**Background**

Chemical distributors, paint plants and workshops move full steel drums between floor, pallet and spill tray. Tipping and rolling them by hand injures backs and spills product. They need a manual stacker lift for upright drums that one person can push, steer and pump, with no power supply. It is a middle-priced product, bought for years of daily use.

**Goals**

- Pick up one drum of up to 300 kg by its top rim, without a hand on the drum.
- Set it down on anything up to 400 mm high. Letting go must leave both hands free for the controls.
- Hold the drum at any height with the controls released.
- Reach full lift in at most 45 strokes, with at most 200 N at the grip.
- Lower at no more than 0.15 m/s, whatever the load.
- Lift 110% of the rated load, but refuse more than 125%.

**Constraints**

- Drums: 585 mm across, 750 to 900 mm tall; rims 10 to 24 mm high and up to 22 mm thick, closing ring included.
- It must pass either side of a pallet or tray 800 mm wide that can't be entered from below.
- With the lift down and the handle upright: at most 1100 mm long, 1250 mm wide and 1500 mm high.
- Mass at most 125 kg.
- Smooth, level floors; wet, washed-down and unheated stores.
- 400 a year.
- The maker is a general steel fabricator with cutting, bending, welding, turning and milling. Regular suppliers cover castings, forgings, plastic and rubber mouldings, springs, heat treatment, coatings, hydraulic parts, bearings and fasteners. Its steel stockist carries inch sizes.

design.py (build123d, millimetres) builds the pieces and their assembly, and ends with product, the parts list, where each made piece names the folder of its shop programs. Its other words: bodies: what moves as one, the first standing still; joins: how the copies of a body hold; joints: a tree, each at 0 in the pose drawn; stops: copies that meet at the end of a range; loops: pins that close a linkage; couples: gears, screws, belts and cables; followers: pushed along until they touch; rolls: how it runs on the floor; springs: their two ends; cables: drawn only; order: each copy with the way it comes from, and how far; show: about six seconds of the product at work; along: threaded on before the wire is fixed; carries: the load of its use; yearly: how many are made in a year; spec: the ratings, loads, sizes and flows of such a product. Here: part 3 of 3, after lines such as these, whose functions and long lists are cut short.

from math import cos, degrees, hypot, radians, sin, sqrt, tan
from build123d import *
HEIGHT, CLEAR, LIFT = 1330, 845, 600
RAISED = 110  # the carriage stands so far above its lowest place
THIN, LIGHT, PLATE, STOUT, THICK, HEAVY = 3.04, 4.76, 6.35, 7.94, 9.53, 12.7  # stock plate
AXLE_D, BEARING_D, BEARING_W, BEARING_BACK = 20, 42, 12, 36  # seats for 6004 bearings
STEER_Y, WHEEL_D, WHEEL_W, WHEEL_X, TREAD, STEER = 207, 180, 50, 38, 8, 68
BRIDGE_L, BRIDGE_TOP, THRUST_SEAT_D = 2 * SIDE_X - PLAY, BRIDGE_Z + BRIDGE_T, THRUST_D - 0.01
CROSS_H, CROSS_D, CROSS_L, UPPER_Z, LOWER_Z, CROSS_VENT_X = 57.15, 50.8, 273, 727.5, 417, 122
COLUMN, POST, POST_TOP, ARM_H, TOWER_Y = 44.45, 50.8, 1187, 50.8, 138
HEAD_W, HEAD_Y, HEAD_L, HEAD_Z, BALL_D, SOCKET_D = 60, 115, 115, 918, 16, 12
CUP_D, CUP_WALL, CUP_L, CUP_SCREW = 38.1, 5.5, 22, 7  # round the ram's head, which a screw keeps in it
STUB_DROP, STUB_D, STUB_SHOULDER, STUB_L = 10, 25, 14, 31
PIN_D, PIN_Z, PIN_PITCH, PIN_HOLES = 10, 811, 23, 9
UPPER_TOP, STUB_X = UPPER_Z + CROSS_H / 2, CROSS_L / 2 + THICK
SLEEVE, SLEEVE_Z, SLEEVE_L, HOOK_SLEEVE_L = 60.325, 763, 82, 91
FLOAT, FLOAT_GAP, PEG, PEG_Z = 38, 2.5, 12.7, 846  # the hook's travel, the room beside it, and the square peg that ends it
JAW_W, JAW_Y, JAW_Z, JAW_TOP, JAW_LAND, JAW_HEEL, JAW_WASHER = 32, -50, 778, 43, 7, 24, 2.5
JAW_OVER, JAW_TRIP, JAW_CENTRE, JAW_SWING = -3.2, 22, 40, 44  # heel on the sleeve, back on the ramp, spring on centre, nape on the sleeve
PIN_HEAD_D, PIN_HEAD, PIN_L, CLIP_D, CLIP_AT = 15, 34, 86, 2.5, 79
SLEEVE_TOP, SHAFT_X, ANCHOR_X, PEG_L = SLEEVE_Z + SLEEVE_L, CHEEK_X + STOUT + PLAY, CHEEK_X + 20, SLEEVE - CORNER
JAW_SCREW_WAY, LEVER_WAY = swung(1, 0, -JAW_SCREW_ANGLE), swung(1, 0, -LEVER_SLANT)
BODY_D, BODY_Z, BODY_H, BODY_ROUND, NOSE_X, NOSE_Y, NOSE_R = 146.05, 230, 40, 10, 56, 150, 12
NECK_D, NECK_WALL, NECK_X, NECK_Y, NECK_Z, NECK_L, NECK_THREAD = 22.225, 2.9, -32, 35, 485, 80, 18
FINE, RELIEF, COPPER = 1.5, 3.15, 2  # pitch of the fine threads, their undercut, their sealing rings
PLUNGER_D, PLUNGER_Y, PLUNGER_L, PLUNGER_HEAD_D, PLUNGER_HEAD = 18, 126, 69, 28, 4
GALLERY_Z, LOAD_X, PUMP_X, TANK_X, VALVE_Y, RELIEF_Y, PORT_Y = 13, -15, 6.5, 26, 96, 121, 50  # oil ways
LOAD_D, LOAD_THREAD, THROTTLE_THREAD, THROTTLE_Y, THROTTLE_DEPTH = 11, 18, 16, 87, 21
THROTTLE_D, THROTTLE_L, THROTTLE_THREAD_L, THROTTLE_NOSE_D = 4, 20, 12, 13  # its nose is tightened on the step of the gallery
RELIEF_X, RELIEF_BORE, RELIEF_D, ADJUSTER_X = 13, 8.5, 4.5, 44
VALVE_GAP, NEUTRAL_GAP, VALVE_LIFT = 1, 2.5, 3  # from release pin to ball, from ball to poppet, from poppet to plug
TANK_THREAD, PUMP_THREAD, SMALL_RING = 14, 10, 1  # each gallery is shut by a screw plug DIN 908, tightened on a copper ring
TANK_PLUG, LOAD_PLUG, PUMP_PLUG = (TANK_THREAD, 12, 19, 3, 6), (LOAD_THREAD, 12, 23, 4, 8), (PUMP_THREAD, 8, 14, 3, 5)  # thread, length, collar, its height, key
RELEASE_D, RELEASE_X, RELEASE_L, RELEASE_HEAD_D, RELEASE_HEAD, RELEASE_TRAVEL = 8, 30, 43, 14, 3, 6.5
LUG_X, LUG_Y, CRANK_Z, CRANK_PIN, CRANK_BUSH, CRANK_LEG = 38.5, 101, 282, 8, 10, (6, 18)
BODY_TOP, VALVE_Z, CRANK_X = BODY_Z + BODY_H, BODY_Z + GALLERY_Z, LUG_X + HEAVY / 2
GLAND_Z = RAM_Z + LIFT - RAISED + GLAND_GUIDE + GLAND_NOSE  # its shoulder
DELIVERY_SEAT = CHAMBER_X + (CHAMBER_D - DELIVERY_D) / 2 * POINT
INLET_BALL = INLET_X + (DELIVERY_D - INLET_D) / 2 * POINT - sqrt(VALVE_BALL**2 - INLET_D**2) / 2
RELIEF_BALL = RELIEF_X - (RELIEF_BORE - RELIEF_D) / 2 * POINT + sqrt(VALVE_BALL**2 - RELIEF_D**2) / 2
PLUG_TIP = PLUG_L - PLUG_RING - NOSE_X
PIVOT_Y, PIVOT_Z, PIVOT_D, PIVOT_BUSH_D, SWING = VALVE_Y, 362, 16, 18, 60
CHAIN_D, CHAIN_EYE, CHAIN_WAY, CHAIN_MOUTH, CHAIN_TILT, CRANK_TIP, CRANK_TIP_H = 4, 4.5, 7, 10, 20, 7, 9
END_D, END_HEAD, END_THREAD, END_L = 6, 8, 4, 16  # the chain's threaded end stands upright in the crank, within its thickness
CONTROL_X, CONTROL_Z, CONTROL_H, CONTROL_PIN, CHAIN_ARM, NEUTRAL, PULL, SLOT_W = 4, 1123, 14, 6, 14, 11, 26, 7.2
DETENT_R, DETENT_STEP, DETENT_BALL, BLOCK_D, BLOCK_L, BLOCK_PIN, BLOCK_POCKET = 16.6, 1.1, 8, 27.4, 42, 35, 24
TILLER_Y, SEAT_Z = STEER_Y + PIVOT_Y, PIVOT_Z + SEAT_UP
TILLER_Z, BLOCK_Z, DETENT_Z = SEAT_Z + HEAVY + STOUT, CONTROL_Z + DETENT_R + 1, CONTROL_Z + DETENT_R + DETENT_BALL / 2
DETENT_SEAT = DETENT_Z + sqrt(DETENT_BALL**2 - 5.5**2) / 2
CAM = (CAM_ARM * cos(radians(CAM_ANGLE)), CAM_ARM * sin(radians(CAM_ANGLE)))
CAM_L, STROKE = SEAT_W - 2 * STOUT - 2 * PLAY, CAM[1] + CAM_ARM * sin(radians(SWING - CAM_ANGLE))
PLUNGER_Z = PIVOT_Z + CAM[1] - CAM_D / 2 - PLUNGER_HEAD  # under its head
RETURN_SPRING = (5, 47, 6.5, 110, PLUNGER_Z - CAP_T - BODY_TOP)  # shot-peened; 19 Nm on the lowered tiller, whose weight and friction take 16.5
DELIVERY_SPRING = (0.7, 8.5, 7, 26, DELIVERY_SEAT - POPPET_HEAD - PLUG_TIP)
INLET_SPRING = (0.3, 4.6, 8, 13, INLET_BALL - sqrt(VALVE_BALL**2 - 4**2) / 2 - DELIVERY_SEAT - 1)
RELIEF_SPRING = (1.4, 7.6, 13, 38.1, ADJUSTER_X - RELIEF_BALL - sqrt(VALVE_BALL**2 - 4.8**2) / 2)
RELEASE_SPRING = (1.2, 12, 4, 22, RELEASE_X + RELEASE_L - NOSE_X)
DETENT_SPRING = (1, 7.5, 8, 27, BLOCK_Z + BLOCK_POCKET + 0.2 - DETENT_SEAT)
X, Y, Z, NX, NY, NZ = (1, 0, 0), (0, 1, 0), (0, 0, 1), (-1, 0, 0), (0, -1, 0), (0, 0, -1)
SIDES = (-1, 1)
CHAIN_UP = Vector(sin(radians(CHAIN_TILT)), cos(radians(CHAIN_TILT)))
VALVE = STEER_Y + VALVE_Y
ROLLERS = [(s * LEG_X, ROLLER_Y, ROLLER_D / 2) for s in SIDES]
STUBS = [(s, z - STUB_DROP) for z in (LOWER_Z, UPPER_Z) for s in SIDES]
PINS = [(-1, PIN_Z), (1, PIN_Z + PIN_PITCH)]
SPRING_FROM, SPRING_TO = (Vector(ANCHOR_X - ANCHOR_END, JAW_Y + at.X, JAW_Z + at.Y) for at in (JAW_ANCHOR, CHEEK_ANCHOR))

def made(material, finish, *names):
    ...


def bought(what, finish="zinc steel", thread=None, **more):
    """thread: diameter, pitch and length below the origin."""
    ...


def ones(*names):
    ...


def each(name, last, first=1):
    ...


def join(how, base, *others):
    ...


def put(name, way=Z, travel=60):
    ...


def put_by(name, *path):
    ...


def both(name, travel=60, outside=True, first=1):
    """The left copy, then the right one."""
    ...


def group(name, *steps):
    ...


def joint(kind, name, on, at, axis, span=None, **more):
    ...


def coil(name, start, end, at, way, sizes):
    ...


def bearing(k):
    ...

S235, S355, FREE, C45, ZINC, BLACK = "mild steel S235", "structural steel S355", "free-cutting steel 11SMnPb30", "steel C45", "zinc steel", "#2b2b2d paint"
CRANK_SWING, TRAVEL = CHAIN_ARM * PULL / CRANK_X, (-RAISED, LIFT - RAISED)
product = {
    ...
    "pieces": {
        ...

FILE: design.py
        **made("PA6", "white plastic", "Load roller", "Side pad"),
        **made("acetal (POM)", "black plastic", "Detent block"),
        **made("rubber NBR", "#3a3a3a rubber", "Rest pad"),
        **made("spring steel", ZINC, "Return spring", "Detent spring"),
        **made("spring steel", "steel", "Delivery spring", "Inlet spring", "Relief spring"),
        **made("stainless steel 304", "steel", "Release spring", "Jaw spring"),
        "Inner ring": {"bought": "BEARING 6004"}, "Outer ring": {"bought": "BEARING 6004"},
        "Thrust race": bought("thrust ball bearing 51108", "steel"), "Thrust washer": bought("thrust ball bearing 51108", "steel"),
        "Stem bush": bought("sintered bronze bush 40 x 46 x 18", "bronze", material="sintered bronze"),
        "Pivot bush": bought("wrapped bronze bush 16 x 18 x 10", "bronze", material="phosphor bronze"),
        "Jaw bush": bought("wrapped PTFE-lined bush 12 x 14 x 8", "bronze", material="phosphor bronze"),
        "Axle washer": {"bought": "ISO7089 M20"}, "Grip washer": bought("washer ISO 7093 M8"), "Shim": bought("shim DIN 988 40 x 50 x 1", "steel"),
        "Yoke bolt": {"bought": "ISO4017 M12x35"}, "Yoke nut": {"bought": "ISO7040 M12"}, "Grip bolt": {"bought": "ISO4017 M8x20"},
        "Ram bolt": {"bought": "ISO4017 M10x20"}, "Tiller screw": bought("ISO4762 M8x20"),

        "Adjuster": bought("ISO4026 M10x30"), "Adjuster nut": {"bought": "ISO4035 M10"}, "Adjuster cap": {"bought": "DIN1587 M10"},
        "Crank screw": {"bought": "ISO4017 M6x60"}, "Crank nut": {"bought": "ISO7040 M6"}, "Crank bush": bought("steel spacer sleeve 6.1 x 8 x 10"),
        "Setting screw": bought("ISO4026 M6x25"), "Setting nut": {"bought": "ISO4035 M6"}, "Pivot screw": bought("ISO4762 M5x25"),
        "Chain end": bought("threaded end M4 x 16 of the pull chain", thread=(END_THREAD, 0.7, END_L)), "Chain nut": {"bought": "ISO10511 M4"},
        "Socket screw": bought("ISO4762 M6x8"), "Jaw screw": bought("ISO4026 M5x10"), "Pad shim": {"bought": "ISO7089 M8"}, "Jaw washer": {"bought": "ISO7089 M12"},
        "Mast stop": bought("ISO4762 M8x16"), "Stop spacer": bought("steel spacer sleeve 8.4 x 13 x 10"),
        "Jaw anchor": bought("grooved pin with neck DIN 1469 5 x 36"), "Cheek anchor": bought("grooved pin with neck DIN 1469 5 x 20"),
        "Gallery plug": bought("screw plug DIN 908 M14 x 1.5", thread=(TANK_THREAD, FINE, TANK_PLUG[1])),
        "Load plug": bought("screw plug DIN 908 M18 x 1.5", thread=(LOAD_THREAD, FINE, LOAD_PLUG[1])),
        "Throttle": bought("pressure-compensated flow insert M16 x 1.5, 4 l/min from 3 bar, free reverse flow", "steel", (THROTTLE_THREAD, FINE, THROTTLE_THREAD_L)),
        "Small plug": bought("screw plug DIN 908 M10 x 1", thread=(PUMP_THREAD, 1, PUMP_PLUG[1])),
        "Breather": bought("filler breather cap M18 x 1.5", "#444446 plastic", (NECK_THREAD, FINE, 12), material="PA6"),
        "Roller pin": bought("hardened ground shaft 12 h6 x 100", "steel", material="bearing steel 100Cr6"),
        "Roller bush": bought("wrapped PTFE-lined bush 12 x 14 x 20", "bronze", material="phosphor bronze"),
        "Axle pin": bought("spring pin ISO 8752 6 x 40"), "Control pin": bought("spring pin ISO 8752 6 x 40"),
        "Cotter pin": bought("spring pin ISO 8752 4 x 36"), "Key pin": bought("spring pin ISO 8752 4 x 8"), "R-clip": bought("R-clip DIN 11024 2.5"),
        "Circlip": bought("circlip DIN 471 20 x 1.2", "blackened steel"),
        "Stem ring": bought("circlip DIN 471 40 x 1.75", "blackened steel"),
        "Guide ring": bought("circlip DIN 472 42 x 1.75", "blackened steel"),
        "Ram ball": {"bought": "BALL 16"}, "Inlet ball": {"bought": "BALL 6"}, "Relief ball": {"bought": "BALL 6"}, "Detent ball": {"bought": "BALL 8"},
        **{name: bought("polyurethane " + what, "#2a62b8 plastic", material="TPU") for name, what in
           (("Ram seal", "U-cup 1 x 1.25 x 0.187 in"), ("Ram wiper", "wiper 1 x 1.25 in"), ("Plunger seal", "U-cup 18 x 24 x 4.8"), ("Plunger wiper", "wiper 18 x 24"))},
        "Release seal": {"bought": "ORING 5.5x1.5", "material": "rubber NBR"},
        **{name: bought("copper sealing ring DIN 7603 " + size, "copper", material="copper") for name, size in
           (("Gland washer", "36 x 42"), ("Barrel washer", "27 x 32"), ("Plug washer", "16 x 20"), ("Adjuster washer", "10 x 16"),
            ("Gallery washer", "14 x 18"), ("Load washer", "18 x 22"), ("Small washer", "10 x 14"))},
        "Post cap": bought("ribbed tube insert 2 x 2 in", "black plastic", material="LDPE"),
        "Tiller cap": bought("ribbed tube insert 1.25 x 1.5 in", "black plastic", material="LDPE"),
        "Hub cap": bought("snap-in dust cap for a 42 bore", "#333335 plastic", material="LDPE"),
    },
    "bodies": {
        "frame": ["Crossbeam-1"],
        "steering": ones("Pump body", "Stem", "Thrust washer", "Shim", "Stem ring", "Steering stop", "Wheel axle", "Axle pin", "Cylinder", "Cylinder top",
                         "Gland washer", "Gland", "Reservoir", "Reservoir lid", "Filler neck", "Breather", "Throttle", "Small plug", "Barrel washer", "Barrel",
                         "Plug washer", "Valve plug", "Adjuster", *each("Adjuster washer", 2), "Adjuster nut", "Adjuster cap", "Crank screw", "Crank nut", "Crank bush",
                         "Pivot pin", "Pivot screw", "Ram seal", "Ram wiper", "Plunger seal", "Plunger wiper", "Gallery plug", "Load plug",
                         "Gallery washer", "Load washer", "Small washer", "Delivery spring", "Inlet spring", "Relief spring", *each("Inner ring", 8, 5),
                         *each("Circlip", 2), *each("Pivot lug", 2)),
        "lift": ones("Ram", "Ram head", "Ram stop", "Ram bolt", "Ram ball"),
        "carriage": ones("Column", "Post", "Post cap", "Arm", "Tower", "Head plate", "Ram socket", "Socket screw", "Rest bracket", "Drum rest", "Rest pad",
                         *each("Side pad", 4), *each("Pad shim", 4),
                         *each("Crossmember", 2), *each("End plate", 4), *each("Stub axle", 4), *each("Inner ring", 12, 9), *each("Circlip", 6, 3)),
        "clamp": ones("Sleeve", "Cheek anchor", "Jaw spring", "Grip web", "Grip plate", "Grip washer", "Grip bolt", *each("Jaw cheek", 2), *each("Jaw bush", 2)),
        "hook": ones("Hook sleeve", "Hook plate", "Hook", "Hook gusset", "Hook peg", *each("Rim shelf", 2)),
        "jaw": ones("Jaw", "Jaw shaft", "Release lever", "Jaw screw", "Jaw anchor", *each("Jaw washer", 2)),
        "tiller": ones("Seat plate", "Roller pin", "Tiller flange", "Tiller tube", "Tiller cap", "Detent block", "Detent spring", *each("Control pin", 2), *each("Seat cheek", 2),
                       *each("Pivot bush", 2), *each("Tiller screw", 3), *each("Tiller stay", 2), *each("Grip loop", 2)),
        "pump roller": ones("Pump roller", *each("Roller bush", 2)), "plunger": ones("Plunger", "Spring cap", "Return spring"),
        "control": ["Control lever-1"], "detent": ["Detent ball-1"],
        "crank": ones("Crank", "Setting screw", "Setting nut", "Chain end", "Chain nut"), "release": ones("Release pin", "Release seal", "Release spring"),
        "inlet": ["Inlet ball-1"], "delivery": ["Poppet-1"], "relief": ["Relief ball-1"],
        **{f"roller {k}": [f"Load roller-{k}", *each("Bearing liner", 2 * k, 2 * k - 1), *each("Outer ring", 2 * k, 2 * k - 1)] for k in (1, 2)},
        **{f"wheel {k}": [f"Wheel core-{k}", f"Tread-{k}", f"Hub cap-{k}", *each("Outer ring", 2 * k + 4, 2 * k + 3)] for k in (1, 2)},
        **{f"guide {k}": [f"Guide roller-{k}", f"Guide ring-{k}", f"Outer ring-{k + 8}"] for k in (1, 2, 3, 4)},
        **{f"pin {k}": [f"Height pin-{k}"] for k in (1, 2)},
        **{f"clip {k}": [f"R-clip-{k}"] for k in (1, 2)},
    },
    # Welds are MAG, and tight to oil on the pump. Ram head and bolt, grip bolt, mast stops and the screws of socket, jaw, pivot and tiller go in with thread locker.
    # Bushes, spring pins and ribbed inserts are drawn as they sit, without the oversize that they are sold with
    "joins": [
        *join("weld", "Crossbeam", *each("Beam cap", 2), *each("Leg", 2), *each("Upright", 2), *each("Side plate", 2)),
        *[j for k in (1, 2) for j in [
            *join("weld", f"Upright-{k}", "Top bar", "Mast tie", f"Side plate-{k}"),
            *join("weld", f"Side plate-{k}", f"Yoke guide-{k}", f"Yoke guide-{k + 2}"),
            *join("weld", f"Crossmember-{k}", "Column", *each("End plate", 2 * k, 2 * k - 1)),
            *join("press", f"Load roller-{k}", *each("Bearing liner", 2 * k, 2 * k - 1)),
            *join("press", f"Roller axle-{k}", f"Cotter pin-{k}", f"Key pin-{k}"),
            *join("press", f"Wheel core-{k}", *each("Outer ring", 2 * k + 4, 2 * k + 3)), *join("snap", f"Wheel core-{k}", f"Hub cap-{k}"),
            *join("overmould", f"Wheel core-{k}", f"Tread-{k}"),
            *join("press", "Pump roller", f"Roller bush-{k}"), *join("press", f"Jaw cheek-{k}", f"Jaw bush-{k}"),
            *join("press", f"Seat cheek-{k}", f"Pivot bush-{k}", "Roller pin"),
            *join("weld", f"Tiller stay-{k}", "Tiller flange", "Tiller tube")]],
        *[j for k in (1, 2, 3, 4) for j in [
            *join("press", f"Bearing liner-{k}", f"Outer ring-{k}"), *join("weld", f"End plate-{k}", f"Stub axle-{k}"),
            *join("snap", f"Stub axle-{k}", f"Circlip-{k + 2}"), *join("snap", f"Guide roller-{k}", f"Guide ring-{k}"),
            *join("press", f"Stub axle-{k}", f"Inner ring-{k + 8}", f"Side pad-{k}"), *join("press", f"Guide roller-{k}", f"Outer ring-{k + 8}")]],
        *join("weld", "Bridge", *each("Hanger", 2)), *join("press", "Bridge", "Stem bush", "Thrust race"),
        *join("press", "Stem", "Thrust washer", "Axle pin"), *join("snap", "Stem", "Stem ring"),
        *join("press", "Wheel axle", *each("Inner ring", 8, 5)), *join("snap", "Wheel axle", *each("Circlip", 2)),
        *join("weld", "Crossmember-2", "Post", "Arm"), *join("weld", "Tower", "Arm"), *join("weld", "Head plate", "Tower", "Ram socket"),
        *join("press", "Post", "Post cap"),
        *join("weld", "Rest bracket", "Crossmember-1", "Drum rest"), *join("glue", "Drum rest", "Rest pad"),
        *join("weld", "Sleeve", "Grip web", *each("Jaw cheek", 2)), *join("weld", "Hook sleeve", "Hook plate", "Hook peg"), *join("weld", "Hook plate", "Hook gusset"),
        *join("weld", "Hook", *each("Rim shelf", 2), "Hook plate", "Hook gusset"),
        *join("press", "Jaw", "Jaw anchor"), *join("press", "Jaw cheek-2", "Cheek anchor"), *join("weld", "Jaw shaft", "Release lever"),
        *join("weld", "Pump body", "Stem", "Steering stop", "Cylinder", "Reservoir", *each("Pivot lug", 2)),
        *join("weld", "Reservoir lid", "Reservoir", "Cylinder", "Filler neck"), *join("weld", "Cylinder", "Cylinder top"),
        *join("weld", "Seat plate", *each("Seat cheek", 2)), *join("weld", "Tiller tube", "Tiller flange", *each("Grip loop", 2)),
        *join("press", "Tiller tube", "Tiller cap", *each("Control pin", 2)), *join("press", "Detent block", "Control pin-2"),
    ],

    "joints": [
        joint("hinge", "steering", "frame", (0, STEER_Y, BRIDGE_TOP), Z, (-STEER, STEER)),
        joint("slide", "lift", "steering", (0, STEER_Y, GLAND_Z), Z, TRAVEL, holds_by="load"),  # oil behind the poppet holds it at any height
        joint("slide", "carriage", "frame", (0, 0, UPPER_Z), Z, TRAVEL),
        joint("hinge", "tiller", "steering", (0, TILLER_Y, PIVOT_Z), NX, (0, SWING), holds_by="hand"),  # the return spring stands it up
        joint("hinge", "pump roller", "tiller", (0, TILLER_Y + CAM[0], PIVOT_Z + CAM[1]), X),
        joint("slide", "plunger", "steering", (0, STEER_Y + PLUNGER_Y, PLUNGER_Z), NZ, (0, STROKE)),
        joint("hinge", "control", "tiller", (CONTROL_X, TILLER_Y, CONTROL_Z), Y, (0, PULL), holds_by=["Detent ball-1", "Control lever-1"]),
        joint("slide", "detent", "tiller", (CONTROL_X, TILLER_Y, DETENT_Z), Z, (-DETENT_STEP, 0)),
        joint("hinge", "crank", "steering", (CRANK_X, VALVE, CRANK_Z), Y, (0, CRANK_SWING)),
        joint("slide", "release", "steering", (NOSE_X, VALVE, VALVE_Z), NX, (0, RELEASE_TRAVEL)),
        joint("slide", "inlet", "steering", (INLET_BALL, VALVE, VALVE_Z), NX, (0, VALVE_LIFT + NEUTRAL_GAP)),
        joint("slide", "delivery", "steering", (DELIVERY_SEAT, VALVE, VALVE_Z), NX, (0, VALVE_LIFT)),
        joint("slide", "relief", "steering", (RELIEF_BALL, STEER_Y + RELIEF_Y, VALVE_Z), X, (0, 2), holds_by="load"),  # no stop: it lifts as far as the oil drives it
        *[joint("slide", f"pin {k}", "carriage", (0, 0, z), (-s, 0, 0), (0, PIN_L + 10), comes_out=True, after={f"clip {k}": 40}) for k, (s, z) in enumerate(PINS, 1)],
        *[joint("slide", f"clip {k}", "carriage", (s * (CLIP_AT - SLEEVE / 2), 0, z), Y, (0, 40), loose=True) for k, (s, z) in enumerate(PINS, 1)],
        joint("slide", "clamp", "carriage", (0, 0, PIN_Z), Z, (0, POST_TOP - SLEEVE_Z + 10), comes_out=True,
              after={"clip 1": 40, "clip 2": 40, "pin 1": PIN_L + 10, "pin 2": PIN_L + 10}, holds_by=["Height pin-1", "Sleeve-1"]),
        joint("slide", "hook", "clamp", (0, 0, SLEEVE_TOP + HOOK_SLEEVE_L / 2), Z, (0, FLOAT), holds_by="load"),  # the drum lifts it, and it falls back
        joint("hinge", "jaw", "clamp", (0, JAW_Y, JAW_Z), NX, (JAW_OVER, JAW_SWING), after={"hook": FLOAT}),
        *[joint("hinge", f"roller {k}", "frame", at, X) for k, at in enumerate(ROLLERS, 1)],
        *[joint("hinge", f"wheel {k}", "steering", (s * (WHEEL_X + WHEEL_W / 2), STEER_Y, WHEEL_D / 2), X) for k, s in enumerate(SIDES, 1)],
        *[joint("hinge", f"guide {k}", "carriage", (s * (STUB_X + STUB_SHOULDER + BEARING_W / 2), 0, z), X) for k, (s, z) in enumerate(STUBS, 1)],
    ],
    "stops": [{"joint": name, "at": at, "between": ones(a, b)} for name, at, a, b in [
        ("steering", -STEER, "Steering stop", "Bridge"), ("steering", STEER, "Steering stop", "Bridge"),
        ("lift", TRAVEL[0], "Ram bolt", "Stem"), ("lift", TRAVEL[1], "Ram stop", "Gland"),
        ("tiller", 0, "Roller pin", "Pivot lug"), ("tiller", SWING, "Roller pin", "Pivot lug"),
        ("control", 0, "Control lever", "Tiller tube"), ("control", PULL, "Control lever", "Tiller tube"),
        ("hook", 0, "Hook sleeve", "Sleeve"), ("hook", FLOAT, "Hook peg", "Grip web"),
        ("jaw", JAW_OVER, "Jaw", "Sleeve"), ("jaw", JAW_SWING, "Jaw", "Sleeve")]],
    "loops": [{"between": ["lift", "carriage"], "at": (0, STEER_Y, HEAD_Z - CUP_L / 2), "axis": Z}],  # the ball pushes, and the socket screw pulls
    "couples": [{"follows": "crank", "drive": "control", "ratio": CRANK_SWING / PULL, "cable": True}],
    "followers": [{"joint": name, "between": ones(a, b), "toward": -1} for name, a, b in [
        ("plunger", "Plunger", "Pump roller"), ("release", "Release pin", "Setting screw"), ("detent", "Detent ball", "Control lever"),
        ("inlet", "Inlet ball", "Release pin"), ("delivery", "Poppet", "Inlet ball")]],
    "rolls": {"along": NY, "wheels": [[f"{body} {k}", f"{piece}-{k}"] for body, piece in (("roller", "Load roller"), ("wheel", "Tread")) for k in (1, 2)]},
    "springs": [
        coil("Return spring", "steering", "plunger", (0, STEER_Y + PLUNGER_Y, BODY_TOP), Z, RETURN_SPRING),
        coil("Delivery spring", "steering", "delivery", (PLUG_TIP, VALVE, VALVE_Z), X, DELIVERY_SPRING),
        coil("Inlet spring", "delivery", "inlet", (DELIVERY_SEAT + 1, VALVE, VALVE_Z), X, INLET_SPRING),
        coil("Relief spring", "steering", "relief", (ADJUSTER_X, STEER_Y + RELIEF_Y, VALVE_Z), NX, RELIEF_SPRING),
        coil("Release spring", "steering", "release", (NOSE_X, VALVE, VALVE_Z), X, RELEASE_SPRING),
        coil("Detent spring", "detent", "tiller", (CONTROL_X, TILLER_Y, DETENT_SEAT), Z, DETENT_SPRING),
        {"copy": "Jaw spring-1", "from": ["jaw", tuple(SPRING_FROM)], "to": ["clamp", tuple(SPRING_TO)]}],
    # A bought pull rod with chain, as for pallet trucks: the rod is hooked in the lever, and the chain runs through the pivot pin to its threaded end in the crank
    "cables": [{"d": CHAIN_D, "finish": "steel", "through": [
        ["control", (CONTROL_X - CHAIN_ARM, TILLER_Y, CONTROL_Z - CHAIN_EYE / 2), NZ], ["tiller", (0, TILLER_Y, SEAT_Z + HEAVY), NZ],
        ["steering", (0, TILLER_Y, PIVOT_Z), (0, -CHAIN_UP.X, -CHAIN_UP.Y)], ["crank", (0, VALVE, CRANK_Z + CRANK_TIP + END_HEAD), NZ]]}],
    # A tread is moulded onto its primed core, not pushed on; weldments are finished and coated before anything is fitted
    "order": [
        put("Crossbeam"), *both("Beam cap"), put(each("Leg", 2), NY), put(each("Upright", 2)), put(["Top bar", "Mast tie"], Y),
        put(each("Side plate", 2), Y), *both("Yoke guide", outside=False), *both("Yoke guide", outside=False, first=3),
        *[group(f"liner {k}", put(f"Bearing liner-{k}"), put(bearing(k), way)) for k, way in enumerate((NX, X, NX, X), 1)],
        *[step for k in (1, 2) for step in [
            group(f"roller {k}", put(f"Load roller-{k}"), put(f"@liner {2 * k - 1}", NX), put(f"@liner {2 * k}", X)),
            put(f"@roller {k}", NZ, 90), put(each("Spacer", 2 * k, 2 * k - 1), NY, 80), put(f"Roller axle-{k}", NX, 150),
            put(f"Key pin-{k}", NX), put(f"Axle washer-{k}", X), put(f"Cotter pin-{k}")]],
        group("pump",
              put("Pump body"), put(["Stem", "Steering stop"], NZ), put("Cylinder"), put("Reservoir", Z, 600), put("Reservoir lid", Z, 400),
              put("Filler neck"), put("Cylinder top"), put(each("Pivot lug", 2)), put("Throttle", Y, 90),
              *[put(f"{way} {piece}", Y) for way in ("Gallery", "Load", "Small") for piece in ("washer", "plug")],
              put("Inlet ball", NX, 90), put("Inlet spring", NX, 90), put("Poppet", NX, 90), put("Delivery spring", NX), put("Plug washer", NX), put("Valve plug", NX),
              put("Relief ball", X, 80), put("Relief spring", X, 80), put("Adjuster", X), put("Adjuster washer", X), put("Adjuster nut", X),
              put("Adjuster washer-2", X), put("Adjuster cap", X),
              group("release", put("Release pin"), put("Release spring", NX), put("Release seal", NX)), put("@release", X),
              group("crank", put("Crank"), put("Crank bush", NY), put("Setting screw", X), put("Setting nut", X), put("Chain end"), put("Chain nut", NZ)),
              put("@crank", X, 120),
              put("Crank screw", Y, 70), put_by("Crank nut", (0, -12, 0), (60, 0, 0)),
              group("barrel", put("Barrel"), put("Plunger seal"), put("Plunger wiper")), put("Barrel washer"), put("@barrel"), put("Return spring"),
              group("plunger", put("Plunger"), put("Spring cap", NZ, 80)), put("@plunger", Z, 100),
              group("gland", put("Gland"), put("Ram seal"), put("Ram wiper"), put("Gland washer", NZ)),
              group("ram", put("Ram"), put("Ram head"), put("@gland", NZ, 600), put("Ram stop", NZ), put("Ram bolt", NZ)), put("@ram", Z, 660), put("Ram ball"), put("Breather"),
              group("seat", put("Seat plate"), put(each("Seat cheek", 2), NZ), *both("Pivot bush")),
              group("cam", put("Pump roller"), *both("Roller bush")),
              put("@cam"), put("@seat", Z, 80), put("Pivot pin", X, 120), put("Pivot screw"), put("Roller pin", X, 120),
              group("yoke", put("Bridge"), put(each("Hanger", 2), NZ), put("Stem bush", NZ), put("Thrust race")),
              put("Thrust washer", NZ, 170), put("@yoke", NZ, 170), put("Shim", NZ, 140), put("Stem ring", NZ, 140),
              put("Wheel axle", X, 280), put("Axle pin", Y),
              *[step for k, s in enumerate(SIDES, 1) for step in [
                  group(f"wheel {k}", put(f"Wheel core-{k}"), put(f"Tread-{k}", (s, 0, 0)), put(bearing(2 * k + 3), (-s, 0, 0)), put(bearing(2 * k + 4), (s, 0, 0))),
                  put_by(f"@wheel {k}", (s * 55, 0, 0), (0, -200, 0))]],
              *[put_by(f"{piece}-{k}", (s * 20, 0, 0), (0, -120, 0)) for k, s in enumerate(SIDES, 1) for piece in ("Circlip", "Hub cap")]),
        put("@pump", NZ, 920),  # the frame is lowered over it
        *[put_by(f"Yoke bolt-{k}", (-s * 40, 0, 0), (0, 150, 0)) for k, s in enumerate(SIDES, 1)], *both("Yoke nut"),
        group("carriage",
              put("Crossmember-1"), put("Column"), put("Crossmember-2"),
              *[step for k, (s, z) in enumerate(STUBS, 1) for step in [
                  group(f"stub {k}", put(f"End plate-{k}"), put(f"Stub axle-{k}", (s, 0, 0))), put(f"@stub {k}", (s, 0, 0))]],
              put("Arm", Y), put("Post"), put("Tower"), group("head", put("Head plate"), put("Ram socket", NZ)), put("@head"),
              put("Rest bracket", NY), put("Drum rest", NY), put("Rest pad", NY),
              *[step for k, (s, z) in enumerate(STUBS, 1) for step in [
                  group(f"guide {k}", put(f"Guide roller-{k}"), put(bearing(k + 8), (-s, 0, 0)), put(f"Guide ring-{k}", (-s, 0, 0))),
                  put(f"@guide {k}", (s, 0, 0)), put(f"Circlip-{k + 2}", (s, 0, 0)), put(f"Pad shim-{k}", (s, 0, 0)), put(f"Side pad-{k}", (s, 0, 0))]]),
        put("@carriage", Z, 1000), put("Socket screw", X, 30), *both("Stop spacer", outside=False), *both("Mast stop", outside=False),
        group("hook", put("Hook sleeve"), put("Hook plate", NY), put("Hook", NY), *both("Rim shelf"), put("Hook gusset", NY), put("Hook peg", Y)),
        group("clamp",
              put("Sleeve"), put(each("Jaw cheek", 2), NY), put("Grip web", Y), *both("Jaw bush"), put("Cheek anchor", X), put("@hook", NY, 120),
              group("jaw", put("Jaw"), put("Jaw anchor", X)), put("@jaw", NZ, 80), put(each("Jaw washer", 2), NY),
              group("shaft", put("Jaw shaft"), put("Release lever", (0, LEVER_WAY.X, LEVER_WAY.Y))), put("@shaft", NX, 80),
              put("Jaw screw", (0, -JAW_SCREW_WAY.X, -JAW_SCREW_WAY.Y), 30), put("Jaw spring", NY),
              put("Grip plate"), put("Grip washer"), put("Grip bolt")),
        put("@clamp", Z, 650), put("Post cap"),
        *[step for k, (s, z) in enumerate(PINS, 1) for step in [put_by(f"Height pin-{k}", (-s * 90, 0, 0), (0, 0, 600)), put(f"R-clip-{k}", Y, 40)]],
        group("tiller", put("Tiller tube"), put("Tiller flange", NZ), put(each("Tiller stay", 2), Y), *both("Grip loop"),
              put_by("Control lever", (-31, 0, 0), (0, 60, 0)), put("Control pin", Y),
              group("detent", put("Detent block"), put("Detent spring", NZ), put("Detent ball", NZ)), put("@detent", Z, 100), put("Control pin-2", Y), put("Tiller cap")),
        put("@tiller", Y, 150), put(each("Tiller screw", 3), Z, 30),
    ],
    "show": [
        {"move": {"control": PULL}, "seconds": 0.2}, {"move": {"lift": -RAISED, "hook": FLOAT, "jaw": JAW_TRIP}, "seconds": 0.6},
        {"move": {"jaw": 0, "control": 0}, "seconds": 0.2},
        *[step for k in (1, 2, 3) for step in [{"move": {"tiller": SWING, "lift": LIFT * k / 3 - RAISED, "hook": 0}, "seconds": 0.6}, {"move": {"tiller": 0}, "seconds": 0.3}]],
        {"move": {"control": NEUTRAL, "steering": 40}, "seconds": 0.4}, {"move": {"steering": 0}, "seconds": 0.4},
        {"move": {"control": PULL}, "seconds": 0.2}, {"move": {"lift": -FLOAT}, "seconds": 1}, {"move": {"lift": -2 * FLOAT, "hook": FLOAT}, "seconds": 0.2},
        {"move": {"control": 0, "jaw": JAW_SWING}, "seconds": 0.3}, {"move": {"tiller": SWING, "lift": 0, "hook": 0, "jaw": 0}, "seconds": 0.5},
        {"move": {"tiller": 0}, "seconds": 0.3}],
    "carries": [{"on": ["Jaw-1"], "newtons": 2950}],
    "spec": {
        "size": [1125, 1100, HEIGHT],
        "work": [{"drive": "tiller", "by": "arm", "out": "plunger", "travel": 30, "newtons": 1800},
                 {"drive": "control", "by": "finger", "out": "delivery", "travel": 2, "newtons": 270}],
        # The hanging drum pulls on the hook and leans on the rest at once, so the two cancel; they are listed apart
        "loads": [{"in": "Cylinder-1", "bar": 77}, {"on": "Hook-1", "newtons": 2100, "way": NY}, {"on": "Rest pad-1", "newtons": 2100, "way": Y}],
        "flows": [{"of": "oil", "bar": 77, "in": (LOAD_X, STEER_Y + 30, VALVE_Z), "out": (TANK_X, STEER_Y + PORT_Y, BODY_TOP - 5),
                   "open": {"control": PULL}, "shut": {"control": 0}, "bore": THROTTLE_D}],
    },
}
